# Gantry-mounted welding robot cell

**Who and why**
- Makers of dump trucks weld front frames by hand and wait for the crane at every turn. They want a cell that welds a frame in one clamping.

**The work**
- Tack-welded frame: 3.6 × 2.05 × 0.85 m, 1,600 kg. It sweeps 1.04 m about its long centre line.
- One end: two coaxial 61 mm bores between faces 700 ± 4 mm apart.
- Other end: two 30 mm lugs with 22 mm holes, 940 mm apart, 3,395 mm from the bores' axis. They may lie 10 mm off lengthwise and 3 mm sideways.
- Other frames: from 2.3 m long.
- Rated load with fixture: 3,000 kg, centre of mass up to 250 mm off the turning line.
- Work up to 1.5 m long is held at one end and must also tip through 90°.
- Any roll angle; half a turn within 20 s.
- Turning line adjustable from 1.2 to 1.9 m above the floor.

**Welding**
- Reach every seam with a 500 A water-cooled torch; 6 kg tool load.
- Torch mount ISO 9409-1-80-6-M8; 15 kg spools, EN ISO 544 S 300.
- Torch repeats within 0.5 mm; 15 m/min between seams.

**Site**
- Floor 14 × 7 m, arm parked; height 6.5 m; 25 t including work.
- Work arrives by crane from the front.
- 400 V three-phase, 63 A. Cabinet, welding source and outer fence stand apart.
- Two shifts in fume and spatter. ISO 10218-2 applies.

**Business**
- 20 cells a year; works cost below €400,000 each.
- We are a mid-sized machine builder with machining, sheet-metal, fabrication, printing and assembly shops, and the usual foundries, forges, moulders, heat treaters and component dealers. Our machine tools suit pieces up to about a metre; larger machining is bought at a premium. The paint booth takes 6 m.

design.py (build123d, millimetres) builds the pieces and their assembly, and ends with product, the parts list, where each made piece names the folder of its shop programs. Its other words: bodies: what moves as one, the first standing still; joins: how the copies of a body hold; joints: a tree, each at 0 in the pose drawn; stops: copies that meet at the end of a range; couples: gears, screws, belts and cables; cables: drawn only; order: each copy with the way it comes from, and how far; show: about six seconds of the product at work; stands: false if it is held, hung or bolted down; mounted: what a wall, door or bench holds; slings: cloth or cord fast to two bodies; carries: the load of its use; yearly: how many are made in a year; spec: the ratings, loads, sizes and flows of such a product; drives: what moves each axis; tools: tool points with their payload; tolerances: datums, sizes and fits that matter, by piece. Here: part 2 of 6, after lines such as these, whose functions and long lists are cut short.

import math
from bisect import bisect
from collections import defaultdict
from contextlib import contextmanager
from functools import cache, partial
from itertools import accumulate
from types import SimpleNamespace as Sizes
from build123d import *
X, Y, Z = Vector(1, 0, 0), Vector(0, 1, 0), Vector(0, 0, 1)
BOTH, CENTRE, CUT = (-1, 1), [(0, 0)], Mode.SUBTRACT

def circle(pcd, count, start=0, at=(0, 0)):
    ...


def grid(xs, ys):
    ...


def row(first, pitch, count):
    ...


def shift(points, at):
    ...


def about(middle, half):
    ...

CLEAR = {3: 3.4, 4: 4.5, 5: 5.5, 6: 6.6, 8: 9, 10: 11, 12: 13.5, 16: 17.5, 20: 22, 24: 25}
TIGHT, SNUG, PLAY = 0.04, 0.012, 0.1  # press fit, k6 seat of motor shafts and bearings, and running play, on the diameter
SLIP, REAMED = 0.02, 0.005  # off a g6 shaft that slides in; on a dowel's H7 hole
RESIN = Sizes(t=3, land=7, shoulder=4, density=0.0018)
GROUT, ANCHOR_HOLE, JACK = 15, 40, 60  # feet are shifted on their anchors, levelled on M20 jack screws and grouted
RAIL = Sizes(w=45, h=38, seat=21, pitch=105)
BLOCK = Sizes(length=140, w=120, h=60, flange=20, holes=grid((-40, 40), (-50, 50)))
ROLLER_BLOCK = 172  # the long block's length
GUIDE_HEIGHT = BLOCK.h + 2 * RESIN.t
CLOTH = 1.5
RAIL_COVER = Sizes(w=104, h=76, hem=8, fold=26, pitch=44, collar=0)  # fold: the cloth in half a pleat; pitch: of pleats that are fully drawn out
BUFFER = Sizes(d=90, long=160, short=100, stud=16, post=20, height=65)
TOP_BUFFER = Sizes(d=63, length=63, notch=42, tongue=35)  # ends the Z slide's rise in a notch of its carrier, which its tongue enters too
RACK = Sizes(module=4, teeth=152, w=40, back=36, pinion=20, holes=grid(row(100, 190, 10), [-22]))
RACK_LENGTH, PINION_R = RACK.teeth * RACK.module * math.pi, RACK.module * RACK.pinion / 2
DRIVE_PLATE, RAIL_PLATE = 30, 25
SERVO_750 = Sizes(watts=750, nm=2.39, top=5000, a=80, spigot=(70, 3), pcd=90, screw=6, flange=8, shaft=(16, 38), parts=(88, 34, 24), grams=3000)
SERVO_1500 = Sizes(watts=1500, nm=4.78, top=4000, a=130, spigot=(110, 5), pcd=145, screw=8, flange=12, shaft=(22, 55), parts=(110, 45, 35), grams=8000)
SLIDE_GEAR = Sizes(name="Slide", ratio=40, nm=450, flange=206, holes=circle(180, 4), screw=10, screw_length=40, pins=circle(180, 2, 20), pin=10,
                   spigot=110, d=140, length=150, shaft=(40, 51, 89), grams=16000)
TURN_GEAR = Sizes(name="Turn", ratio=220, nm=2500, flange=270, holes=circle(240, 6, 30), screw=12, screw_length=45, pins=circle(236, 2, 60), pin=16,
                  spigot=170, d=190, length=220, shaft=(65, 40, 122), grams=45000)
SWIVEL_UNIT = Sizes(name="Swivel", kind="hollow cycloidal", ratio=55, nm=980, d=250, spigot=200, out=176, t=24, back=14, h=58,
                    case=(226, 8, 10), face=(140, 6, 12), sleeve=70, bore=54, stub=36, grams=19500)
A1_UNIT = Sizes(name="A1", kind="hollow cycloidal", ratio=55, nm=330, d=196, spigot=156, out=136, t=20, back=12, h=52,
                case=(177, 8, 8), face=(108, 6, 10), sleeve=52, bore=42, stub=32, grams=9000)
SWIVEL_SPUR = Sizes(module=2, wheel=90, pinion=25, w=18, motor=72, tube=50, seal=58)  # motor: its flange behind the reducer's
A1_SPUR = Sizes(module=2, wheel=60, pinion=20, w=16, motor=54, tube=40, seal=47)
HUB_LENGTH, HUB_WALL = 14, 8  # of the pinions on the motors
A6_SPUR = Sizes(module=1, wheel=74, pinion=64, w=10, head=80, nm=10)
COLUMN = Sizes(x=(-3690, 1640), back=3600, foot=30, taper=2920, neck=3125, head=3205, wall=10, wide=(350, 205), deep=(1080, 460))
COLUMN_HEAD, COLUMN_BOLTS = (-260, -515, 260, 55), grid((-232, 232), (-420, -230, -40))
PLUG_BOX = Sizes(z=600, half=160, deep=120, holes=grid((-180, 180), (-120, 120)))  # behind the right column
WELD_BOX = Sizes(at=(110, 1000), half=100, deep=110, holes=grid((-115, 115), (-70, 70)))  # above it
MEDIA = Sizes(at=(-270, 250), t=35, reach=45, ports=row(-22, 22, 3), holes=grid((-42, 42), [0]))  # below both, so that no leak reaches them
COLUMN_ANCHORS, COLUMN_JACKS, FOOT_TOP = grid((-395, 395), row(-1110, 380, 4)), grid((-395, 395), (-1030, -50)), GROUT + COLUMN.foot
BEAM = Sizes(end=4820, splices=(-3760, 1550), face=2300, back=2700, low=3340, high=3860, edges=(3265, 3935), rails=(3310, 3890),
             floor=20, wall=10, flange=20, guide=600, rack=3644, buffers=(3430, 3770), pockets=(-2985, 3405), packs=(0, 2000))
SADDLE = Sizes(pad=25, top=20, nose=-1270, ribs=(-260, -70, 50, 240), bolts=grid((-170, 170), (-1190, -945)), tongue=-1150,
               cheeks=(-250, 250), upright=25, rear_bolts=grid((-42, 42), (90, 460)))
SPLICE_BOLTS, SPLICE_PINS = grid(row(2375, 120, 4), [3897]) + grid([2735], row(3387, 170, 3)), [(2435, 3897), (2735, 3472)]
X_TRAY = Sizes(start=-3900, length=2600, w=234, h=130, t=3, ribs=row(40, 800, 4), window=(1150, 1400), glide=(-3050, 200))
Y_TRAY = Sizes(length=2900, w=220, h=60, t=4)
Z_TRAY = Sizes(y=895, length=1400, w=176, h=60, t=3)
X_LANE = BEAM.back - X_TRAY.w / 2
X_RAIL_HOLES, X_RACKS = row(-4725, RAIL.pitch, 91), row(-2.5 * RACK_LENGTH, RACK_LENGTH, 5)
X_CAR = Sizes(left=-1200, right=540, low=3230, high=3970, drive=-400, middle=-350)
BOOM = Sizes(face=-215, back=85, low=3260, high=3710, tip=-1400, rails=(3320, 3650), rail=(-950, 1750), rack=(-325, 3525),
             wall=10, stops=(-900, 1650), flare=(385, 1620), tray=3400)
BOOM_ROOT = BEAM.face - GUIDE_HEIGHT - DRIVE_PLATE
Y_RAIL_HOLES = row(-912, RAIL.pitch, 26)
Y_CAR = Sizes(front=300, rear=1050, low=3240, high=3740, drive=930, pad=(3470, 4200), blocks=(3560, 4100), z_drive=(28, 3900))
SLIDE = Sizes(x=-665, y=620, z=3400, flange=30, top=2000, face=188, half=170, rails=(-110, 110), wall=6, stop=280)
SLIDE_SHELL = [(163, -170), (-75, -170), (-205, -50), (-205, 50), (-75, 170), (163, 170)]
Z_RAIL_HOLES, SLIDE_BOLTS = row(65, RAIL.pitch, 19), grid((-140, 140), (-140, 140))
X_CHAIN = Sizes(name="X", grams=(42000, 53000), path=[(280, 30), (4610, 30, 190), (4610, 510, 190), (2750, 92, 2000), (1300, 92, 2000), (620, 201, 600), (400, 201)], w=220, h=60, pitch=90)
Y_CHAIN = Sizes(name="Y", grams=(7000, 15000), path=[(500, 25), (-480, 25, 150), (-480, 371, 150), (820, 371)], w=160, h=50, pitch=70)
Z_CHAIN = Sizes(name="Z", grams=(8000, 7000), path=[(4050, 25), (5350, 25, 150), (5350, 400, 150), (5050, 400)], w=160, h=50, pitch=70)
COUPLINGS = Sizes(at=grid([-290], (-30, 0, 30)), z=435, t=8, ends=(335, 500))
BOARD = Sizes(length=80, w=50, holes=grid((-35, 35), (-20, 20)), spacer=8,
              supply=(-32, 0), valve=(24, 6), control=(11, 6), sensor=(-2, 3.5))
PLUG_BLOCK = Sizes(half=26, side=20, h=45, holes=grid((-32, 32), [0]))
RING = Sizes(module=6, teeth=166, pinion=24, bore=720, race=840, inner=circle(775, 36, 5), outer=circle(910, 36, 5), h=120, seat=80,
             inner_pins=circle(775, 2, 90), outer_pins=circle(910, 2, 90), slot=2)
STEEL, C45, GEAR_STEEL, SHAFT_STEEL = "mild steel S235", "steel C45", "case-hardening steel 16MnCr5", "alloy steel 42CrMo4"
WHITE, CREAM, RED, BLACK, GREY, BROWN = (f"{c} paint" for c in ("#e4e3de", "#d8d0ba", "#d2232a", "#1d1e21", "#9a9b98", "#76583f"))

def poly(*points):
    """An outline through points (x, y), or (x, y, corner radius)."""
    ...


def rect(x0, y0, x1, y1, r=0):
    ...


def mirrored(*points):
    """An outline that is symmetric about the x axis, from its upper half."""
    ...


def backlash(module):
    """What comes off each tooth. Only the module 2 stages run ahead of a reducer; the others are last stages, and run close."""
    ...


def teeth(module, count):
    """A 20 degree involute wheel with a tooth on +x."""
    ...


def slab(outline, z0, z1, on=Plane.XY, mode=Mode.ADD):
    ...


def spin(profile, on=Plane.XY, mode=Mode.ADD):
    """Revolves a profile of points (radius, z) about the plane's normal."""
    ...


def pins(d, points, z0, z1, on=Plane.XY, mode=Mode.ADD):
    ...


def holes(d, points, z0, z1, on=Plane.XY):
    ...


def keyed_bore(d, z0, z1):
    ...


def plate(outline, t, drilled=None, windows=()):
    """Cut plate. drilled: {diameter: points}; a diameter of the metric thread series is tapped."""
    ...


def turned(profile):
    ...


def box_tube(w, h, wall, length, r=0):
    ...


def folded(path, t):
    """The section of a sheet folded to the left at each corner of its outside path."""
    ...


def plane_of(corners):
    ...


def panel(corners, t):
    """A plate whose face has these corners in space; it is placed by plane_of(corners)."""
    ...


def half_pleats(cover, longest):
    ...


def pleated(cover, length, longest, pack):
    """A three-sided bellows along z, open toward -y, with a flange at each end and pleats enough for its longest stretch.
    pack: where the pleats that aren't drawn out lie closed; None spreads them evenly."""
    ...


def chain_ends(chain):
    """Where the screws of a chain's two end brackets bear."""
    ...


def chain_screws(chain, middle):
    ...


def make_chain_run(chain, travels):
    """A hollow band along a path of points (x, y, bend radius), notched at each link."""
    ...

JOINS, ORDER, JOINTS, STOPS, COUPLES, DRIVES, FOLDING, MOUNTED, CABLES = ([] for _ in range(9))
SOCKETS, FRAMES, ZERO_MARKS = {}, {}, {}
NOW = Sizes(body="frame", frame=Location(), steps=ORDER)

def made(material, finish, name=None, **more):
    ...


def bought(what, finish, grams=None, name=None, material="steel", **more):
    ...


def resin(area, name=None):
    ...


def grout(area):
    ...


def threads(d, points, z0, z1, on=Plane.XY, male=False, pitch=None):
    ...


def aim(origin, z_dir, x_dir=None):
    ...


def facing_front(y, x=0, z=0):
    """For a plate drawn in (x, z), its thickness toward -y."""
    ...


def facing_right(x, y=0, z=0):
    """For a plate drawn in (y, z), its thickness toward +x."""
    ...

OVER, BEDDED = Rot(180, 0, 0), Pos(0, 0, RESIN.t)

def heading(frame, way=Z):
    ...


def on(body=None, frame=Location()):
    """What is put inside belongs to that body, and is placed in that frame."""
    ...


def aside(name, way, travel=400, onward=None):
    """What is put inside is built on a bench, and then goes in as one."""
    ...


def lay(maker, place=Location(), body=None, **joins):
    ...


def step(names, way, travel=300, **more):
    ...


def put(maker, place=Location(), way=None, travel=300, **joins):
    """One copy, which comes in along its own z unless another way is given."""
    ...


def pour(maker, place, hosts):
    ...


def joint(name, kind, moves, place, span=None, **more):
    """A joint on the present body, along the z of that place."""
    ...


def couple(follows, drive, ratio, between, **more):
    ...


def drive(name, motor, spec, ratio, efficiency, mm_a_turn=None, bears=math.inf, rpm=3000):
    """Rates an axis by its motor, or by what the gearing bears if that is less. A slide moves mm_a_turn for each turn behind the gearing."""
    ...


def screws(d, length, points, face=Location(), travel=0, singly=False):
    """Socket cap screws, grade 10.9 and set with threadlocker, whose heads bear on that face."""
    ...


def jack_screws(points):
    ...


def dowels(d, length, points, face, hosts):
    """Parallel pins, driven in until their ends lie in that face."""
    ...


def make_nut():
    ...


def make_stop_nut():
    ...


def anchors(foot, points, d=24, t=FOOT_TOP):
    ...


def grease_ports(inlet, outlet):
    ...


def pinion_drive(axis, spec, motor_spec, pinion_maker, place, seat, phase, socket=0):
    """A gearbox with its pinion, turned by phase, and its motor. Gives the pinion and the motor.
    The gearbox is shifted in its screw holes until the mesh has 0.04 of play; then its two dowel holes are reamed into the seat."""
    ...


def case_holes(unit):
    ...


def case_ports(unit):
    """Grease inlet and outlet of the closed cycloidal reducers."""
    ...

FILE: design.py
def reducer(unit, place, output_body, input_body, grip, fitted=None, turn=0, input_turn=0, **joins):
    """Screws a reducer's case to the present body. fitted(input) puts a wheel on its input beforehand."""
    name = f"{unit.name} reducer"
    with on(frame=place):
        parts = [lay(f"{name} input", Rot(0, 0, input_turn), input_body, **joins), lay(f"{name} output", Rot(0, 0, turn), output_body),
                 lay(f"{name} case"), lay(f"{name} seal")]
        if fitted:
            with aside(name, Z, 120):
                step(parts, Z)
                with on(input_body):
                    parts.append(fitted(parts[0]))
        else:
            step(parts, Z, unit.stub + 60)
        screws(unit.case[2], grip, case_holes(unit), Pos(0, 0, unit.t))
        if case_ports(unit):
            grease_ports(*case_ports(unit))
    return parts


# ---------------------------------------------------------------- Guides, racks, buffers

def rail_section(gap=0):
    w, h = RAIL.w / 2 + gap, RAIL.h + gap
    half = [(w, 0), (w, 12), (w - 5, 17), (w - 5, 23), (w, 28), (w, h)]
    return poly(*half, *[(-y, z) for y, z in half[::-1]])


def rail(start, end, screw_places):
    with BuildPart() as p:
        slab(rail_section(), start, end, Plane.YZ)
        holes(14, grid(screw_places, [0]), 0, RAIL.seat)
        holes(20.5, grid(screw_places, [0]), RAIL.seat, RAIL.h)
    return p.part


def rail_bed(start, end, screw_places):
    """The rail is pushed against the shoulder while its screws are tightened."""
    with BuildPart() as p:
        w, edge, top = RAIL.w / 2, RAIL.w / 2 + RESIN.land, RESIN.t + RESIN.shoulder
        slab(poly((-edge, 0), (edge, 0), (edge, top), (w, top), (w, RESIN.t), (-edge, RESIN.t)), start, end, Plane.YZ)
        holes(14, grid(screw_places, [0]), 0, RESIN.t)
    return p.part


def list_rail(name, start, end, screw_places, kind=""):
    bought(f"linear guide rail size 45 x {end - start}{kind}", "steel", 10.4 * (end - start), name)(partial(rail, start, end, screw_places))
    resin((RAIL.w + 2 * RESIN.land) * (end - start), f"{name} bed")(partial(rail_bed, start, end, screw_places))


def lay_rail(name, place, screw_places, seats):
    pour(f"{name} bed", place, seats)
    put(name, place * BEDDED, travel=100)
    screws(12, 45, grid(screw_places, [0]), place * BEDDED * Pos(0, 0, RAIL.seat))


BLOCK_THREADS = threads(12, BLOCK.holes, BLOCK.h, BLOCK.h - BLOCK.flange)


@bought("linear guide ball block size 45, flanged, with wipers", "steel", 2800, threads=BLOCK_THREADS)
def make_guide_block(hole=12, length=BLOCK.length):
    with BuildPart() as p:
        slab(rect(-length / 2, -40, length / 2, 40), 10, BLOCK.h - 2)
        slab(rect(18 - length / 2, -BLOCK.w / 2, length / 2 - 18, BLOCK.w / 2), BLOCK.h - BLOCK.flange, BLOCK.h)
        slab(rail_section(PLAY / 2), -length, length, Plane.YZ, CUT)
        holes(hole, BLOCK.holes, BLOCK.h - BLOCK.flange, BLOCK.h)
    return p.part


@bought("linear guide roller block size 45, long, flanged, with wipers, C 132 kN, C0 276 kN", "steel", 4200, threads=BLOCK_THREADS)
def make_roller_block():
    return make_guide_block(length=ROLLER_BLOCK)


@bought("linear guide ball block size 45, flanged, with wipers, screwed from below", "steel", 2800)
def make_through_block():
    return make_guide_block(CLEAR[10])


def block_holes(centres, upright=False):
    return [(x + (b if upright else a), y + (a if upright else b)) for x, y in centres for a, b in BLOCK.holes]


@resin(104 * BLOCK.w)
def make_block_bed():
    return plate(rect(-52, -BLOCK.w / 2, 52, BLOCK.w / 2), RESIN.t, {CLEAR[12]: BLOCK.holes})


def bed_block(place, seat):
    pour(make_block_bed, place * BEDDED * Pos(0, 0, BLOCK.h), seat)


def through_block(place, seat):
    bed_block(place, seat)
    put(make_through_block, place * BEDDED, heading(place, -Z), 100)
    screws(10, 40, BLOCK.holes, place * BEDDED * Pos(0, 0, BLOCK.h - BLOCK.flange) * OVER)


DISTRIBUTOR = Sizes(half=45, side=30, t=20, holes=grid((-25, 25), [0]))


@bought("progressive grease distributor, up to eight outlets, with a nipple", "zinc steel", 800)
def make_grease_distributor():
    with BuildPart() as p:
        slab(rect(-DISTRIBUTOR.half, -DISTRIBUTOR.side, DISTRIBUTOR.half, DISTRIBUTOR.side, 2), 0, DISTRIBUTOR.t)
        spin([(0, 0), (4, 0), (4, 3), (2.2, 4), (3.25, 8), (2, 10), (0, 10)], Plane.XY.offset(DISTRIBUTOR.t))
        holes(CLEAR[6], DISTRIBUTOR.holes, 0, DISTRIBUTOR.t)
    return p.part


def fit_distributor(place):
    put(make_grease_distributor, place, travel=40)
    screws(6, 30, DISTRIBUTOR.holes, place * Pos(0, 0, DISTRIBUTOR.t))


@made(C45, "#4c4d50 steel")
def make_rack():
    m, slope = RACK.module, math.tan(math.radians(20))
    gap = math.pi * m / 4 + backlash(m) / 2
    flanks = [(gap - 1.25 * m * slope, -1.25 * m), (gap + m * slope, m)]
    flanks += [(math.pi * m - x, y) for x, y in flanks[::-1]]
    line = [(k * math.pi * m + x, y) for k in range(RACK.teeth) for x, y in flanks]
    outline = poly((0, -RACK.back), (0, -1.25 * m), *line, (RACK_LENGTH, -1.25 * m), (RACK_LENGTH, -RACK.back))
    return plate(outline, RACK.w, {CLEAR[8]: RACK.holes})


def gear_blank(module, count, bore, w, hub=0):
    r, tip = bore / 2, module * (count + 2) / 2
    boss = [(r + HUB_WALL, -hub), (r + HUB_WALL, 0)] * bool(hub)
    return [(r + 0.5, -hub), *boss, (tip, 0), (tip, w), (r + 0.5, w), (r, w - 0.5), (r, 0.5 - hub)]


def gear(module, count, bore, w, hub=0):
    with BuildPart() as p:
        r = bore / 2
        slab(teeth(module, count), 0, w)
        if hub:
            pins(bore + 2 * HUB_WALL, CENTRE, -hub, 0)
            holes(5, [(0, -hub / 2)], 0, r + HUB_WALL + 1, Plane.XZ)  # set screw
        spin([(0, -hub), (r + 0.5, -hub), (r, 0.5 - hub), (r, w - 0.5), (r + 0.5, w), (0, w)], mode=CUT)
        keyed_bore(bore, -hub, w)
    return p.part


GEARS = {"Rack pinion": (RACK.module, RACK.pinion, SLIDE_GEAR.shaft[0], 38),
         "Ring pinion": (RING.module, RING.pinion, TURN_GEAR.shaft[0], 82),
         "Swivel wheel": (SWIVEL_SPUR.module, SWIVEL_SPUR.wheel, SWIVEL_UNIT.sleeve, SWIVEL_SPUR.w),
         "Swivel pinion": (SWIVEL_SPUR.module, SWIVEL_SPUR.pinion, SERVO_1500.shaft[0], SWIVEL_SPUR.w, HUB_LENGTH),
         "A1 wheel": (A1_SPUR.module, A1_SPUR.wheel, A1_UNIT.sleeve, A1_SPUR.w),
         "A1 pinion": (A1_SPUR.module, A1_SPUR.pinion, SERVO_750.shaft[0], A1_SPUR.w, HUB_LENGTH),
         "A6 pinion": (A6_SPUR.module, A6_SPUR.pinion, 10, A6_SPUR.w)}
for name, sizes in GEARS.items():
    made(GEAR_STEEL, "steel", name)(partial(gear, *sizes))


@resin(RACK_LENGTH * (RACK.back - 2 * RACK.module))
def make_rack_bed():
    return plate(rect(0, -RACK.back, RACK_LENGTH, -2 * RACK.module), RESIN.t, {CLEAR[8]: RACK.holes})


def lay_rack(place, seats):
    pour(make_rack_bed, place, seats)
    copy = put(make_rack, place * BEDDED, travel=100)
    screws(8, 60, RACK.holes, place * BEDDED * Pos(0, 0, RACK.w))
    return copy


def rack_drive(axis, motor_spec, seat, rack, rack_place, along, sense, socket):
    """The drive of a slide, meshed at that distance along the rack. sense: 1 if the joint carries the pinion toward the rack's far end."""
    place = rack_place * Pos(along, PINION_R, GUIDE_HEIGHT + DRIVE_PLATE) * OVER
    pinion, motor = pinion_drive(axis, SLIDE_GEAR, motor_spec, "Rack pinion", place, seat, 90 + math.degrees(along / PINION_R), socket)
    couple(f"{axis} pinion", axis, sense * math.degrees(1 / PINION_R), (pinion, rack))
    drive(axis, motor, motor_spec, SLIDE_GEAR.ratio, 0.9, 2 * math.pi * PINION_R, SLIDE_GEAR.nm)


def buffer(length, d=BUFFER.d):
    r = d / 2
    return turned([(0, -BUFFER.post), (BUFFER.stud / 2, -BUFFER.post), (BUFFER.stud / 2, 0), (r, 0), (r, length, d / 5), (0, length)])


BUFFER_STUD = threads(BUFFER.stud, CENTRE, 0, -BUFFER.post, male=True)


@bought("polyurethane buffer 90 x 160 on an M16 stud", "#8c3a36 plastic", 700, material="polyurethane", threads=BUFFER_STUD)
def make_buffer():
    return buffer(BUFFER.long)


@bought("polyurethane buffer 90 x 100 on an M16 stud", "#8c3a36 plastic", 480, material="polyurethane", threads=BUFFER_STUD)
def make_lift_buffer():
    return buffer(BUFFER.short)


@bought(f"polyurethane buffer {TOP_BUFFER.d} x {TOP_BUFFER.length}, 90 Shore A, on an M16 stud", "#8c3a36 plastic", 270, material="polyurethane", threads=BUFFER_STUD)
def make_top_buffer():
    return buffer(TOP_BUFFER.length, TOP_BUFFER.d)


@made(STEEL, RED)
def make_buffer_post():
    return plate(poly((-50, 0), (50, 0), (50, 110, 20), (-50, 110, 20)), BUFFER.post, {BUFFER.stud: [(0, BUFFER.height)]})


@made(STEEL, BLACK)
def make_bellows_end():
    return plate(poly((-53, 0), (53, 0), (53, RAIL_COVER.h + 3, 5), (-53, RAIL_COVER.h + 3, 5)), 10)


def bellows(name, cover, length, stretch, place, way, fixed, moving, pack=None):
    """A bellows from place along its z, which the stroke draws out by stretch. fixed, moving: the body at each end, and the copies that this end is stuck to."""
    longest, count = length + stretch, half_pleats(cover, length + stretch)
    bought(f"pleated bellows {cover.w} x {cover.h} of flame-proof fabric, {count * CLOTH + cover.collar:g} closed to {longest} open, with hook-and-loop end flanges",
           "#26282c plastic", (cover.w + 2 * cover.h) * count * cover.fold / 900, name, "fabric")(partial(pleated, cover, length, longest, pack))
    FOLDING.append([put(name, place, way, cover.h + 40, body=fixed[0], glue=[*fixed[1:], *moving[1:]]), fixed[0], moving[0]])


# ---------------------------------------------------------------- Columns

def column_walls():
    """The corners of a column's leaning front and of its right side."""
    (w0, w1), (d0, d1), t, z0, z1 = COLUMN.wide, COLUMN.deep, COLUMN.wall, FOOT_TOP, COLUMN.taper
    lean, slope = math.atan2(d0 - d1, z1 - z0), math.atan2(w0 - w1, z1 - z0)
    toe, heel, inside = z0 + t * math.sin(lean), z0 + t * math.sin(slope), t / math.cos(lean)
    front = [(w0, -d0, toe), (-w0, -d0, toe), (-w1, -d1, z1), (w1, -d1, z1)]
    side = [(w0, -t, heel), (w0, inside - d0 + (heel - toe) * math.tan(lean), heel), (w1, inside - d1, z1), (w1, -t, z1)]
    return front, side


def column_footprint():
    return rect(-440, -1170, 440, 90, 20) - rect(-290, -1010, 290, -70, 60)


@made(STEEL, RED)
def make_column_foot():
    return plate(column_footprint(), COLUMN.foot, {ANCHOR_HOLE: COLUMN_ANCHORS, 20: COLUMN_JACKS})


@grout(column_footprint().area)
def make_column_grout():
    return plate(column_footprint(), GROUT, {CLEAR[24]: COLUMN_ANCHORS, CLEAR[20]: COLUMN_JACKS})


@made(STEEL, RED)
def make_column_back():
    (w0, w1), height = COLUMN.wide, COLUMN.taper - FOOT_TOP
    fixings = shift(PLUG_BOX.holes, (0, PLUG_BOX.z)) + shift(WELD_BOX.holes, WELD_BOX.at) + shift(MEDIA.holes, MEDIA.at)
    return plate(poly((-w0, 0), (w0, 0), (w1, height), (-w1, height)), COLUMN.wall, {8: shift(fixings, (0, -FOOT_TOP))})


def closed_box(box):
    half, ear = box.half, box.holes[-1][0] + 15
    slab(rect(-ear, -half, ear, half, 10), 0, 4)
    slab(rect(-half, -half, half, half, 10), 4, box.deep)
    holes(CLEAR[8], box.holes, 0, 4)


@bought("terminal box 400 V 63 A, IP65, with an earth stud and heavy-duty sockets for cabinet, pendant, gate switch and light curtain", GREY, 9000)
def make_connector_box():
    with BuildPart() as p:
        closed_box(PLUG_BOX)
        for x in row(-90, 90, 3):
            slab(rect(x - 25, -40, x + 25, 100, 6), PLUG_BOX.deep, PLUG_BOX.deep + 30)
            pins(32, [(x, -100)], PLUG_BOX.deep, PLUG_BOX.deep + 20)
    return p.part


@bought("insulated welding-current junction 600 A, with two sockets EN 60974-12 and two copper bars with M12 studs", "#33353a plastic", 4500, material="PA6-GF30")
def make_welding_junction():
    with BuildPart() as p:
        closed_box(WELD_BOX)
        pins(44, grid((-45, 45), [0]), WELD_BOX.deep, WELD_BOX.deep + 20)
        holes(15, grid((-45, 45), [0]), WELD_BOX.deep - 10, WELD_BOX.deep + 20)
    return p.part


@bought("coupling block with three self-sealing quick couplings, for gas and cooling water", "brass", 1300, material="brass")
def make_media_block():
    with BuildPart() as p:
        slab(rect(-55, -18, 55, 18, 3), 0, MEDIA.t)
        pins(18, grid(MEDIA.ports, [MEDIA.t / 2]), -MEDIA.reach, MEDIA.reach, Plane.XZ)
        holes(5.5, grid(MEDIA.ports, [MEDIA.t / 2]), -MEDIA.reach, MEDIA.reach, Plane.XZ)
        holes(CLEAR[8], MEDIA.holes, 0, MEDIA.t)
    return p.part


@made(STEEL, RED)
def make_column_front():
    return panel(column_walls()[0], COLUMN.wall)


@made(STEEL, RED)
def make_column_side():
    return panel(column_walls()[1], COLUMN.wall)


@made(STEEL, RED)
def make_column_diaphragm():
    return plate(rect(-COLUMN.wide[1], -COLUMN.deep[1], COLUMN.wide[1], 0), COLUMN.wall, {200: [(0, -COLUMN.deep[1] / 2)]})


@made(STEEL, RED)
def make_column_neck():
    return box_tube(400, 450, COLUMN.wall, COLUMN.neck - COLUMN.taper - COLUMN.wall)


@made(STEEL, RED)
def make_column_head():
    return plate(rect(*COLUMN_HEAD, 10), COLUMN.head - COLUMN.neck, {CLEAR[16]: COLUMN_BOLTS}, [rect(-170, -425, 170, -35, 50)])


@made(STEEL, GREY)
def make_saddle_pad():
    _, front, w, rear = COLUMN_HEAD
    half = [(w, rear, 10), (w, SADDLE.tongue, 10), (40, SADDLE.tongue, 10), (40, front, 30)]  # two tongues close the ribs into box girders
    return plate(poly(*half, *[(-x, y, r) for x, y, r in half[::-1]]), SADDLE.pad, {16: COLUMN_BOLTS, 50: SADDLE.bolts[1::2]})


@made(STEEL, GREY)
def make_saddle_rib():
    h = BEAM.low - SADDLE.top - COLUMN.head - SADDLE.pad
    return plate(poly((SADDLE.nose, h), (SADDLE.nose, 30), (SADDLE.nose + 60, 0), (COLUMN_HEAD[3], 0), (COLUMN_HEAD[3], h)), 20)


@made(STEEL, GREY)
def make_saddle_top():
    return plate(rect(-275, SADDLE.nose, 275, COLUMN_HEAD[3], 10), SADDLE.top, {CLEAR[20]: SADDLE.bolts})


UPRIGHT_BACK = BEAM.back + 2 * SADDLE.upright - COLUMN.back


def saddle_flange(d):
    return plate(rect(-70, 0, 70, BEAM.high - BEAM.low - BEAM.wall), SADDLE.upright, {d: SADDLE.rear_bolts})


@made(STEEL, RED)
def make_saddle_upright():
    return saddle_flange(CLEAR[20])


@made(STEEL, RED)
def make_saddle_cheek():
    h, rear = BEAM.high - BEAM.low - 25, COLUMN_HEAD[3] - 15  # makes the saddle as deep as the beam
    return plate(poly((UPRIGHT_BACK, 0), (rear, 0), (rear, 60), (COLUMN_HEAD[1], h, 100), (UPRIGHT_BACK, h)), 20)


def build_column(number, x):
    front, side = (plane_of(corners) for corners in column_walls())
    mirror_x = lambda v: Vector(-v.X, v.Y, v.Z)
    left = Plane(mirror_x(side.origin + side.z_dir * COLUMN.wall), side.x_dir, -mirror_x(side.z_dir))
    with on(frame=Pos(x, COLUMN.back)):
        with aside(f"column {number}", Z):
            foot = put(make_column_foot, Pos(0, 0, GROUT))
            back = put(make_column_back, facing_front(0, z=FOOT_TOP), Z, weld=foot)
            sides = [put(make_column_side, p.location, way, weld=[foot, back]) for p, way in ((side, X), (left, -X))]
            walls = [back, *sides, put(make_column_front, front.location, -Y, weld=[foot, *sides])]
            diaphragm = put(make_column_diaphragm, Pos(0, 0, COLUMN.taper), weld=walls)
            neck = put(make_column_neck, Pos(0, -COLUMN.deep[1] / 2, COLUMN.taper + COLUMN.wall), weld=diaphragm)
            put(make_column_head, Pos(0, 0, COLUMN.neck), weld=neck)
            jack_screws(COLUMN_JACKS)
        anchors(foot, COLUMN_ANCHORS)
        MOUNTED.append(pour(make_column_grout, Location(), foot))
        with aside(f"saddle {number}", Z):
            top = put(make_saddle_top, Pos(0, 0, BEAM.low - SADDLE.top))
            ribs = [put(make_saddle_rib, facing_right(x, z=COLUMN.head + SADDLE.pad), -Z, weld=top) for x in SADDLE.ribs]
            put(make_saddle_pad, Pos(0, 0, COLUMN.head), -Z, weld=ribs)
            for x in SADDLE.cheeks:
                upright = put(make_saddle_upright, facing_front(UPRIGHT_BACK, x, BEAM.low), Z, weld=top)
                put(make_saddle_cheek, facing_right(x - 10, z=BEAM.low), Z, weld=[top, upright])
        screws(16, 110, [(x, -y) for x, y in COLUMN_BOLTS], Pos(0, 0, COLUMN.neck) * OVER)


# ---------------------------------------------------------------- Beam: three welded modules, bolted end to end

# Each splice stands on a saddle, which is bolted to both modules; its own bolts lie along the top, where the overhang pulls, and down the back.
# The left splice keeps the middle module within the paint booth's 6000
BEAM_MODULES = {"Left": (-BEAM.end, BEAM.splices[0]), "Middle": BEAM.splices, "Right": (BEAM.splices[1], BEAM.end)}
BEAM_INSIDE = BEAM.face + RAIL_PLATE


def box_span(x0, x1):
    return x0 + BEAM.flange * (x0 in BEAM.splices), x1 - BEAM.flange * (x1 in BEAM.splices)


def make_beam_face(x0, x1):
    low, high = BEAM.edges
    within = lambda points: [(x, z - low) for x, z in points if x0 < x < x1]
    rack_holes = [(start + RACK_LENGTH - x, BEAM.rack - y) for start in X_RACKS for x, y in RACK.holes]
    pockets = [rect(x - 62, z - 35, x + 62, z + 35, 13) for x, z in within(grid(BEAM.pockets, [3570]))]
    return plate(rect(x0, 0, x1, high - low), RAIL_PLATE, {12: within(grid(X_RAIL_HOLES, BEAM.rails)), 8: within(rack_holes)}, pockets)


def make_beam_floor(x0, x1):
    bolts = [(c + x, COLUMN.back + y - BEAM_INSIDE) for c in COLUMN.x for x, y in SADDLE.bolts if x0 < c + x < x1]
    return plate(rect(x0, 0, x1, BEAM.back - BEAM_INSIDE), BEAM.floor, {20: bolts})


def make_beam_roof(x0, x1):
    return plate(rect(x0, 0, x1, BEAM.back - BEAM_INSIDE), BEAM.wall)


def make_beam_back(x0, x1):
    return plate(rect(x0, 0, x1, BEAM.high - BEAM.wall - BEAM.low - BEAM.floor), BEAM.wall)


for size, span in BEAM_MODULES.items():
    made(STEEL, WHITE, f"{size} beam face")(partial(make_beam_face, *span))
    for maker in (make_beam_floor, make_beam_roof, make_beam_back):
        made(STEEL, WHITE, f"{size} beam {maker.__name__[10:]}")(partial(maker, *box_span(*span)))


@made(STEEL, WHITE)
def make_beam_diaphragm():
    w, h = BEAM.back - BEAM.wall - BEAM_INSIDE, BEAM.high - BEAM.wall - BEAM.low - BEAM.floor
    return plate(rect(0, 0, w, h), BEAM.wall, {160: [(w / 2, h / 2)]})


@made(STEEL, WHITE)
def make_splice_flange():
    corner = -BEAM_INSIDE, -BEAM.low
    return plate(rect(0, 0, 445, 590), BEAM.flange, {CLEAR[20]: shift(SPLICE_BOLTS, corner), 16 + REAMED: shift(SPLICE_PINS, corner), 240: [(180, 260)]})


@made(STEEL, WHITE)
def make_beam_pad():
    return saddle_flange(20)


@made(STEEL, WHITE)
def make_bellows_guide():
    return plate(rect(0, -45, BEAM.guide, 45), RAIL_PLATE)


@made(STEEL, WHITE)
def make_tray_rib():
    return plate(rect(0, 0, X_TRAY.w, BEAM.edges[1] - BEAM.high), BEAM.wall)


@made(STEEL, WHITE)
def make_tray_stringer():
    return plate(rect(30, 0, X_TRAY.length - 30, BEAM.edges[1] - BEAM.high), 15)  # carries the chain's loop past the beam's end


def trough(w, h):
    return [(0, h), (0, 0), (w, 0), (w, h)]


FOLDS = {"X tray": (trough(X_TRAY.w, X_TRAY.h), X_TRAY.t),
         "Y tray": (trough(Y_TRAY.w, Y_TRAY.h), Y_TRAY.t),
         "Z tray": (trough(Z_TRAY.w, Z_TRAY.h), Z_TRAY.t),
         "Slide shell": (SLIDE_SHELL[::-1], SLIDE.wall),
         "Floor cover": ([(130, 0), (130, 22), (60, 52), (-60, 52), (-130, 22), (-130, 0)], 3)}


@made(STEEL, WHITE)
def make_x_tray():
    with BuildPart() as p:
        slab(folded(*FOLDS["X tray"]), 0, X_TRAY.length)
        holes(CLEAR[8], grid(chain_screws(X_CHAIN, X_TRAY.w / 2), [chain_ends(X_CHAIN)[0][0] - X_TRAY.start - X_TRAY.length]), -X_TRAY.t, 0, Plane.XZ)
        slab(rect(50, X_TRAY.window[0], X_TRAY.w - 50, X_TRAY.window[1], 15), -X_TRAY.t, 0, Plane.XZ, CUT)  # the cables come in from below
    return p.part


@made(STEEL, "steel")
def make_glide_bar():
    return box_tube(30, X_CHAIN.h, 2, X_TRAY.glide[1] - X_TRAY.glide[0])  # carries the upper run where there is no lower one


list_rail("X rail", 20 - BEAM.end, BEAM.end - 20, X_RAIL_HOLES, ", for rollers, in three matched lengths")


def build_beam():
    faces, roofs, splices, guides, posts = [], [], defaultdict(list), {}, {}
    for size, (x0, x1) in BEAM_MODULES.items():
        with aside(f"{size.lower()} beam", Z, 750):
            pads = [c + x for c in COLUMN.x for x in SADDLE.cheeks if x0 < c + x < x1]
            face, bays = put(f"{size} beam face", facing_front(BEAM_INSIDE, z=BEAM.edges[0])), round((x1 - x0) / 1100)
            floor = put(f"{size} beam floor", Pos(0, BEAM_INSIDE, BEAM.low), Y, weld=face)
            faces.append(face)
            for x in row(x0 + 45, (x1 - x0 - 100) / bays, bays + 1) + [x - BEAM.wall / 2 for x in pads]:
                put(make_beam_diaphragm, facing_right(x, BEAM_INSIDE, BEAM.low + BEAM.floor), Y, weld=[face, floor])
            roofs.append(put(f"{size} beam roof", Pos(0, BEAM_INSIDE, BEAM.high - BEAM.wall), weld=face))
            back = put(f"{size} beam back", facing_front(BEAM.back, z=BEAM.low + BEAM.floor), Y, weld=[floor, roofs[-1]])
            for x in pads:
                put(make_beam_pad, facing_front(BEAM.back + SADDLE.upright, x, BEAM.low), Y, weld=[floor, back])
            for side, x in zip(BOTH, (x0, x1)):
                if x in BEAM.splices:
                    place = facing_right(x - BEAM.flange * (side > 0), BEAM_INSIDE, BEAM.low)
                    splices[x].append(put(make_splice_flange, place, X * side, weld=[face, floor, roofs[-1], back]))
                    continue
                for z in BEAM.buffers:
                    posts[side, z] = aim((x, BEAM.face, z), X * -side, Z * -side)
                    put(make_buffer_post, posts[side, z], -Y, weld=face)
                for z in BEAM.rails:
                    guide = put(make_bellows_guide, facing_front(BEAM_INSIDE, x - BEAM.guide * (side < 0), z), X * side, weld=face)
                    place = aim((x + side * BEAM.guide, BEAM.face, z), X * -side, Z * -side)
                    guides[side, z] = put(make_bellows_end, place, -Y, weld=guide), place * Pos(0, 0, 10)
    for column in COLUMN.x:
        screws(20, 45, [(x, -y) for x, y in SADDLE.bolts], Pos(column, COLUMN.back, BEAM.low - SADDLE.top) * OVER, 200)
        for x in SADDLE.cheeks:
            screws(20, 45, SADDLE.rear_bolts, aim((column + x, COLUMN.back + UPRIGHT_BACK, BEAM.low), Y, -X))
    for x, flanges in splices.items():
        dowels(16, 40, SPLICE_PINS, facing_right(x + BEAM.flange), flanges)
        screws(20, 65, SPLICE_BOLTS, facing_right(x + BEAM.flange), singly=True)
        for y, z in SPLICE_BOLTS:
            put(make_nut, aim((x - BEAM.flange, y, z), -X), travel=40)
    trays, edge = [], X_LANE - X_TRAY.w / 2
    for start in row(X_TRAY.start, X_TRAY.length, 4):
        if start + X_TRAY.length < BEAM.end:
            ribs = [put(make_tray_rib, facing_right(start + x, edge, BEAM.high), Z, weld=roofs[bisect(BEAM.splices, start + x)]) for x in X_TRAY.ribs]
        else:
            ribs = [put(make_tray_stringer, facing_front(y + 7.5, start, BEAM.high), Z, weld=roofs[-1]) for y in about(X_LANE, 76)]
        trays.append(put(make_x_tray, facing_right(start, edge, BEAM.edges[1]), Z, weld=ribs))
    for y in about(X_LANE, X_CHAIN.w / 2 - 15):
        put(make_glide_bar, facing_right(X_TRAY.glide[0], y, BEAM.edges[1] + X_TRAY.t + X_CHAIN.h / 2), Z, weld=trays[:2])
    for z in BEAM.rails:
        lay_rail("X rail", facing_front(BEAM.face, z=z), X_RAIL_HOLES, faces)
    racks = []
    for start in X_RACKS:
        place = facing_front(BEAM.face, start + RACK_LENGTH, BEAM.rack) * Rot(0, 0, 180)
        racks.append((lay_rack(place, [face for face, (x0, x1) in zip(faces, BEAM_MODULES.values()) if x0 - RACK_LENGTH < start < x1]), place))
    return guides, posts, racks


# ---------------------------------------------------------------- X carriage and boom

# With Y right out the boom pulls 65 kN off the upper rail, so a block stands close on each side of its root
X_BLOCKS = grid((X_CAR.middle, X_CAR.left + ROLLER_BLOCK / 2, X_CAR.right - ROLLER_BLOCK / 2), BEAM.rails)
CHAIN_SHELF = BEAM.edges[1] + X_TRAY.t + X_CHAIN.path[-1][1] - X_CHAIN.h / 2 - 10
PUMP_AT, PUMP_HOLES = (-1080, 3700), grid((-80, 80), [0])
BOOM_INSIDE = BOOM.face + RAIL_PLATE


@made(STEEL, WHITE)
def make_x_carriage():
    lowered = lambda points: [(x, z - X_CAR.low) for x, z in points]
    shaft = X_CAR.drive, BEAM.rack - PINION_R
    drilled = {CLEAR[12]: lowered(block_holes(X_BLOCKS)), SLIDE_GEAR.spigot + 2: lowered([shaft]),
               SLIDE_GEAR.pin + REAMED: lowered(shift([(-x, z) for x, z in SLIDE_GEAR.pins], shaft)),
               10: lowered(shift(SLIDE_GEAR.holes, shaft)), 8: lowered([(PUMP_AT[0] + x, PUMP_AT[1]) for x, _ in PUMP_HOLES])}
    return plate(rect(X_CAR.left, 0, X_CAR.right, X_CAR.high - X_CAR.low, 15), DRIVE_PLATE, drilled, [rect(-930, 190, -600, 550, 50)])


@made(STEEL, WHITE)
def make_carriage_stiffener():
    return plate(poly((-960, 0), (-960, -40), (-300, -200), (150, -200), (X_CAR.right, -80), (X_CAR.right, 0)), 20)  # behind the upper blocks


@made(STEEL, BROWN)
def make_boom_gusset():
    h = BEAM.rails[1] - 10 - BOOM.high
    return plate(poly((0, 0), (0, h), (-190, h), (-550, 15), (-550, 0)), 15)  # on top of the boom


@made(STEEL, BROWN)
def make_boom_face():
    rack_holes = [(BOOM.rack[0] + x, BOOM.rack[1] - y - BOOM.low) for x, y in RACK.holes]
    rail_holes = grid(Y_RAIL_HOLES, [z - BOOM.low for z in BOOM.rails])
    return plate(rect(BOOM.tip, 0, BOOM_ROOT, BOOM.high - BOOM.low), RAIL_PLATE, {12: rail_holes, 8: rack_holes})


@made(STEEL, BROWN)
def make_boom_chord():
    outline = poly((BOOM_INSIDE, BOOM.tip), (BOOM.back, BOOM.tip), (BOOM.back, BOOM.flare[1], 100), (BOOM.flare[0], BOOM_ROOT - 30),
                   (BOOM.flare[0], BOOM_ROOT), (BOOM_INSIDE, BOOM_ROOT))
    return plate(outline, BOOM.wall, {80: grid([(BOOM_INSIDE + BOOM.back) / 2], row(580, 440, 3))})


@made(STEEL, BROWN)
def make_boom_back():
    return plate(rect(BOOM.tip, 0, BOOM_ROOT, BOOM.high - BOOM.low - 2 * BOOM.wall), BOOM.wall)


@made(STEEL, BROWN)
def make_boom_diaphragm():
    w, h = BOOM.back - BOOM.wall - BOOM_INSIDE, BOOM.high - BOOM.low - 2 * BOOM.wall
    return plate(rect(0, 0, w, h), BOOM.wall, {100: [(w / 2, h / 2)]})


@made(STEEL, BROWN)
def make_tray_bracket():
    return plate(poly((0, 0), (0, -50), (235, -15), (235, 0)), BOOM.wall)


@made(STEEL, BROWN)
def make_y_tray():
    with BuildPart() as p:
        slab(folded(*FOLDS["Y tray"]), 0, Y_TRAY.length)
        holes(CLEAR[8], grid((50, 170), [BOOM.tip + Y_TRAY.length - chain_ends(Y_CHAIN)[0][0]]), -Y_TRAY.t, 0, Plane.XZ)
    return p.part


@made(STEEL, WHITE)
def make_chain_post():
    h, reach = CHAIN_SHELF - X_CAR.high, BEAM.back - BOOM_ROOT - 10
    return plate(poly((0, 0), (DRIVE_PLATE, 0), (240, h - 24), (reach, h - 15), (reach, h), (0, h)), 15)


@made(STEEL, WHITE)
def make_chain_shelf():
    return plate(rect(0, 0, 150, BEAM.back - BOOM_ROOT, 10), 10, {8: grid([35], chain_screws(X_CHAIN, X_LANE - BOOM_ROOT))})


for chain in (X_CHAIN, Y_CHAIN, Z_CHAIN):
    for travels, part in enumerate(("lower run", "upper run")):
        bought(f"energy chain {chain.h} x {chain.w}, harnessed with motor, signal, welding, gas and water lines", "#33353a plastic",
               chain.grams[travels], f"{chain.name} chain {part}", "PA6")(partial(make_chain_run, chain, travels))


@bought("central lubrication pump 24 V 30 W with 2 l reservoir", BLACK, 4000)
def make_grease_pump():
    with BuildPart() as p:
        slab(rect(-95, -110, 95, 120, 10), 0, 8)
        slab(rect(-65, -100, 65, 230, 15), 14, 130)
        slab(rect(-65, -100, 65, 110, 15), 8, 14)
        pins(56, [(0, 170)], 130, 145)
        holes(CLEAR[8], PUMP_HOLES, 0, 8)
    return p.part


list_rail("Y rail", *BOOM.rail, Y_RAIL_HOLES)


def lay_chain(chain, tray, place, bodies):
    """Slides a chain into its tray, and screws one end to each body."""
    runs = [lay(f"{chain.name} chain {part} run", place, name) for part, name in zip(("lower", "upper"), bodies)]
    step(runs, heading(place, X * (chain.path[1][0] - chain.path[0][0])), 6500)
    FRAMES[f"{chain.name} chain"] = place
    for name, (x, y), length in zip(bodies, chain_ends(chain), (25, 16)):
        with on(name, place * aim((x, y, 0), Y, X)):
            screws(8, length, grid([0], (-20, 20 - chain.w)), travel=100)
            if name == bodies[0]:
                step([lay(make_stop_nut, Pos(0, side, -8 - tray.t) * OVER) for side in (-20, 20 - chain.w)], -Z, 30)

def build_x_axis(guides, posts, racks):
    reach = BEAM.end - BUFFER.post - BUFFER.long
    span = -reach - X_CAR.left, reach - X_CAR.right
    joint("x", "slide", "x carriage", aim((0, BEAM.face, sum(BEAM.rails) / 2), X), span, after={"y": 590})  # the arm passes the tailstock only with Y drawn back
    with on("x carriage"):
        for x, z in X_BLOCKS:
            block = lay(make_roller_block, facing_front(BEAM.face, x, z) * BEDDED)
            NOW.steps.append({"put": [block], "path": [[math.copysign(BEAM.end + 200, x) - x, 0, 0], [0, -200, 0]]})
        with aside("boom", -Y):
            carriage = put(make_x_carriage, facing_front(BEAM.face - GUIDE_HEIGHT, z=X_CAR.low))
            face = put(make_boom_face, facing_right(BOOM.face, z=BOOM.low), -Y, weld=carriage)
            chords = [put(make_boom_chord, Pos(0, 0, z), X, weld=[carriage, face]) for z in (BOOM.low, BOOM.high - BOOM.wall)]
            for y in row(BOOM.tip + 20, 880, 4):
                put(make_boom_diaphragm, facing_front(y, BOOM_INSIDE, BOOM.low + BOOM.wall), X, weld=[face, *chords])
            back = put(make_boom_back, facing_right(BOOM.back - BOOM.wall, z=BOOM.low + BOOM.wall), travel=500, weld=[carriage, *chords])
            gussets = [put(make_boom_gusset, facing_right(x, BOOM_ROOT, BOOM.high), Z, weld=[carriage, seat]) for x, seat in ((BOOM.face + 5, face), (BOOM.back - 15, chords[1]))]
            put(make_carriage_stiffener, Pos(0, BOOM_ROOT, BEAM.rails[1] - 10), weld=[carriage, *gussets])
            brackets = [put(make_tray_bracket, facing_front(y, BOOM.back, BOOM.tray), X, weld=back) for y in row(-1250, 440, 7)]
            put(make_y_tray, facing_front(BOOM.tip + Y_TRAY.length, BOOM.back + 10, BOOM.tray), X, weld=brackets)
            post = put(make_chain_post, facing_right(400, BOOM_ROOT, X_CAR.high), Z, weld=carriage)
            put(make_chain_shelf, Pos(335, BOOM_ROOT, CHAIN_SHELF), weld=post)
            ends = {z: aim((BOOM.face, BOOM.tip, z), Y, -Z) for z in BOOM.rails}
            ends = {z: (put(make_bellows_end, place, -X, weld=face), place * Pos(0, 0, 10)) for z, place in ends.items()}
            stops = [aim((BOOM.face, y + side * (BUFFER.long + BUFFER.post), sum(BOOM.rails) / 2), Y * -side, Z * side) for side, y in zip(BOTH, BOOM.stops)]
            for place in stops:
                put(make_buffer_post, place, -X, weld=face)
            for x, z in X_BLOCKS:
                bed_block(facing_front(BEAM.face, x, z), carriage)
        screws(12, 50, block_holes(X_BLOCKS), facing_front(BOOM_ROOT))
        for z in BOOM.rails:
            lay_rail("Y rail", aim((BOOM.face, 0, z), -X, Y), Y_RAIL_HOLES, face)
        y_rack = aim((BOOM.face, *BOOM.rack), -X, Y)
        y_rack = lay_rack(y_rack, face), y_rack
        rack_drive("x", SERVO_1500, carriage, *racks[2], X_RACKS[3] - X_CAR.drive, -1, 90)
        put(make_grease_pump, facing_front(BOOM_ROOT, *PUMP_AT))
        screws(8, 25, PUMP_HOLES, facing_front(BOOM_ROOT - 8, *PUMP_AT))
    for (side, z), place in posts.items():
        STOPS.append({"joint": "x", "at": span[side > 0], "between": [carriage, put(make_buffer, place * Pos(0, BUFFER.height, BUFFER.post), travel=40)]})
    for (side, z), (end, place) in guides.items():
        length = BEAM.end + BEAM.guide - 10 - side * (X_CAR.right if side > 0 else X_CAR.left)
        bellows(f"{'Right' if side > 0 else 'Left'} beam bellows", RAIL_COVER, length, abs(span[side < 0]), place, -Y,
                ("frame", end), ("x carriage", carriage), BEAM.packs[side > 0])
    lay_chain(X_CHAIN, X_TRAY, facing_front(X_LANE + X_CHAIN.w / 2, z=BEAM.edges[1] + X_TRAY.t), ("frame", "x carriage"))
    return carriage, ends, stops, y_rack


# ---------------------------------------------------------------- Y carriage and Z slide

Y_BLOCKS = grid((Y_CAR.front + BLOCK.length / 2, Y_CAR.rear - BLOCK.length / 2), BOOM.rails)
Y_PLATE, Z_PLATE = BOOM.face - GUIDE_HEIGHT - DRIVE_PLATE, SLIDE.x + SLIDE.face + GUIDE_HEIGHT
Z_RACK = Y_CAR.z_drive[0] - PINION_R, 50 + RACK_LENGTH
LID_BOLTS = [(-150, 0), (-20, -125), (-20, 125), (120, -125), (120, 125)]
HATCH_AT, HATCH_HOLES = (40, 150), grid((-55, 55), (-35, 35))
JUNCTION_AT, JUNCTION_HOLES = (30, 490), grid((-54, 54), [46])
STRIP_HOLES = grid([143], row(115, 165, 12))
SLIDE_PORT, Y_GREASE = (-10, 1400), Sizes(z=3330, port=3440)
Z_CHAIN_FLOOR = Y_PLATE - Z_TRAY.t
TOP_BUFFER.x = Z_PLATE + DRIVE_PLATE / 2 - SLIDE.x


@made(STEEL, WHITE)
def make_y_carriage():
    shifted = lambda points: [(y - SLIDE.y, z - Y_CAR.low) for y, z in points]
    shaft = Y_CAR.drive, BOOM.rack[1] - PINION_R
    drilled = {CLEAR[12]: shifted(block_holes(Y_BLOCKS)), SLIDE_GEAR.spigot + 2: shifted([shaft]), 10: shifted(shift(SLIDE_GEAR.holes, shaft)),
               SLIDE_GEAR.pin + REAMED: shifted(shift(SLIDE_GEAR.pins, shaft)),
               6: shifted(shift(DISTRIBUTOR.holes, (SLIDE.y, Y_GREASE.z))), 50: shifted([(SLIDE.y, Y_GREASE.port)])}
    return plate(rect(Y_CAR.front - SLIDE.y, 0, Y_CAR.rear - SLIDE.y, Y_CAR.high - Y_CAR.low, 15), DRIVE_PLATE, drilled)


@made(STEEL, WHITE)
def make_carriage_rib():
    w = Y_PLATE - Z_PLATE - DRIVE_PLATE
    return plate(poly((0, 0), (w, 0), (w, Y_CAR.high - Y_CAR.pad[0]), (20, 700), (0, 700)), 20)


@made(STEEL, WHITE)
def make_z_carrier():
    shaft = Y_CAR.z_drive[0], Y_CAR.z_drive[1] - Y_CAR.pad[0]
    blocks = block_holes(grid(SLIDE.rails, [z - Y_CAR.pad[0] for z in Y_CAR.blocks]), upright=True)
    drilled = {10: blocks + shift(SLIDE_GEAR.holes, shaft), SLIDE_GEAR.spigot + 2: [shaft],
               SLIDE_GEAR.pin + REAMED: shift([(y, x) for x, y in SLIDE_GEAR.pins], shaft)}
    notch = rect(-TOP_BUFFER.notch, -TOP_BUFFER.length, TOP_BUFFER.notch, TOP_BUFFER.length, 10)
    return plate(rect(-185, 0, 185, Y_CAR.pad[1] - Y_CAR.pad[0], 15) - notch, DRIVE_PLATE, drilled)


@made(STEEL, WHITE)
def make_chain_bridge():
    outline = poly((-66, 0, 5), (605, 0, 5), (605, 100, 5), (DRIVE_PLATE, 100, 5), (DRIVE_PLATE, 215, 5), (-66, 215, 5))
    return plate(outline, 10, {8: grid(chain_screws(Y_CHAIN, BOOM.back + 10 + Y_TRAY.w / 2 - Y_PLATE), [70])})


@made(STEEL, WHITE)
def make_z_tray():
    with BuildPart() as p:
        slab(folded(*FOLDS["Z tray"]), 0, Z_TRAY.length)
        holes(CLEAR[8], grid(chain_screws(Z_CHAIN, Z_TRAY.w / 2), [chain_ends(Z_CHAIN)[0][0] - Y_CAR.high - 10]), -Z_TRAY.t, 0, Plane.XZ)
        slab(rect(30, 15, Z_TRAY.w - 16, 150, 10), -Z_TRAY.t, 0, Plane.XZ, CUT)  # the cables come in from the Y chain
    return p.part


@made(STEEL, WHITE)
def make_z_chain_bracket():
    z, screws_at = chain_ends(Z_CHAIN)[1][0] - SLIDE.z, chain_screws(Z_CHAIN, Z_TRAY.y - SLIDE.y)
    tip = screws_at[1] + 25
    return plate(poly((SLIDE.half, z - 80), (tip, z - 40, 10), (tip, z + 40, 10), (SLIDE.half, z + 40)), 10, {8: grid(screws_at, [z])})


@made(STEEL, WHITE)
def make_coupling_bracket():
    return plate(mirrored((COUPLINGS.at[0][0] - 22, 46, 10), (SLIDE_SHELL[2][0], 40)), COUPLINGS.t, {16: COUPLINGS.at})


@bought("self-sealing quick coupling for 8 mm hose, M16 bulkhead", "brass", 260, material="brass", threads=threads(16, CENTRE, 0, -14, male=True))
def make_hose_coupling():
    low, high = (z - COUPLINGS.z - COUPLINGS.t for z in COUPLINGS.ends)
    return turned([(2.5, low), (5, low), (5, low + 25), (6.5, low + 25), (6.5, -14), (8, -14), (8, 0), (12, 0), (12, 35), (5, 40), (5, high), (2.5, high)])


@made(STEEL, WHITE)
def make_slide_strip():
    return plate(rect(128, 60, 158, SLIDE.top - 45, 3), 2, {5.8: STRIP_HOLES})  # ISO 273 coarse, since the row is long


@made(STEEL, WHITE)
def make_slide_flange():
    tongue = [(x, TOP_BUFFER.tongue, 15) for x in about(TOP_BUFFER.x, TOP_BUFFER.tongue)]
    outline = mirrored((-210, 175, 50), (SLIDE.face, 175), (SLIDE.face, 60, 15), *tongue)
    return plate(outline, SLIDE.flange, {16: SLIDE_BOLTS + [(TOP_BUFFER.x, 0)], 220: CENTRE})


@made(STEEL, WHITE)
def make_slide_face():
    rack_holes = [(Z_RACK[0] + y, Z_RACK[1] - x) for x, y in RACK.holes]
    return plate(rect(-SLIDE.half, SLIDE.flange, SLIDE.half, SLIDE.top - 15), RAIL_PLATE, {12: grid(SLIDE.rails, Z_RAIL_HOLES), 8: rack_holes})


@made(STEEL, WHITE)
def make_slide_shell():
    with BuildPart() as p:
        slab(folded(*FOLDS["Slide shell"]), SLIDE.flange, SLIDE.top - 15)
        front = SLIDE.half - SLIDE.wall, SLIDE.half, Plane.XZ
        for window in (rect(-15, 215, 95, 400, 10), rect(-5, 580, 65, 1100, 30), rect(0, 125, 80, 175, 10), rect(-10, 440, 70, 464, 8)):
            slab(window, *front, CUT)
        holes(70, [SLIDE_PORT], -SLIDE.half, SLIDE.wall - SLIDE.half, Plane.XZ)
        holes(5, shift(HATCH_HOLES, HATCH_AT) + STRIP_HOLES, *front)
        holes(4, shift(JUNCTION_HOLES, JUNCTION_AT), *front)
        holes(3, shift(BOARD.holes, (JUNCTION_AT[0], JUNCTION_AT[1] + 10)), *front)
    return p.part


@made(STEEL, WHITE)
def make_slide_hatch():
    return plate(rect(-65, -45, 65, 45, 8), 4, {CLEAR[5]: HATCH_HOLES, 4: PLUG_BLOCK.holes})


@bought("modular connector block with keyed motor and signal inserts, 690 V 16 A", "#9a9b98 plastic", 140, material="PA6")
def make_connector_block():
    with BuildPart() as p:
        slab(rect(-PLUG_BLOCK.half, -PLUG_BLOCK.side, PLUG_BLOCK.half, PLUG_BLOCK.side, 3), 0, PLUG_BLOCK.h)
        slab(rect(-37, -8, 37, 8, 4), 0, 4)
        holes(CLEAR[4], PLUG_BLOCK.holes, 0, 4)
    return p.part


def fit_connector_block(place):
    put(make_connector_block, place, travel=40)
    screws(4, 12, PLUG_BLOCK.holes, place * Pos(0, 0, 4), 60)


@made(STEEL, WHITE)
def make_slide_crown():
    return plate(poly(*SLIDE_SHELL[1:-1], (SLIDE.face, SLIDE.half), (SLIDE.face, -SLIDE.half)), 15, {12: LID_BOLTS, 180: CENTRE})


@made(STEEL, WHITE)
def make_slide_lid():
    outline = poly(*SLIDE_SHELL[1:-1], (SLIDE.face, SLIDE.half), (SLIDE.stop + 50, 60), (SLIDE.stop + 50, -60), (SLIDE.face, -SLIDE.half))
    return plate(outline, BUFFER.post, {CLEAR[12]: LID_BOLTS, BUFFER.stud: [(SLIDE.stop, 0)], 180: CENTRE})


list_rail("Z rail", 40, SLIDE.top - 20, Z_RAIL_HOLES)


@made("FR4", "green")
def make_distribution_board():
    return plate(rect(-BOARD.length / 2, -BOARD.w / 2, BOARD.length / 2, BOARD.w / 2), 1.6, {3.2: BOARD.holes})


@bought("hexagon spacer M3 x 8, male and female", "brass", 2, material="brass",
        threads=threads(3, CENTRE, 0, -6, male=True) + threads(3, CENTRE, BOARD.spacer, 2))
def make_board_spacer():
    with BuildPart() as p:
        slab(poly(*circle(6.3, 6)), 0, BOARD.spacer)
        pins(3, CENTRE, -6, 0)
        holes(3, CENTRE, 2, BOARD.spacer)
    return p.part


def fit_board(place):
    with on(frame=place) as FRAMES[f"{NOW.body} board"]:
        step([lay(make_board_spacer, Pos(x, y)) for x, y in BOARD.holes], Z, 20)
        put(make_distribution_board, Pos(0, 0, BOARD.spacer), travel=40)
        screws(3, 6, BOARD.holes, Pos(0, 0, BOARD.spacer + 1.6))


@made("PA12", "#e4e3de plastic")
def make_junction_cover():
    with BuildPart() as p:
        slab(rect(-62, -55, 62, 55, 8), 0, 60)
        fillet(p.edges().group_by(Axis.Z)[-1], 5)
        slab(rect(-59, -52, 59, 52, 5), 0, 56, mode=CUT)
        pins(13, JUNCTION_HOLES, 0, 57)
        holes(CLEAR[4], JUNCTION_HOLES, 0, 60)
        holes(8.5, JUNCTION_HOLES, 10, 60)
    return p.part
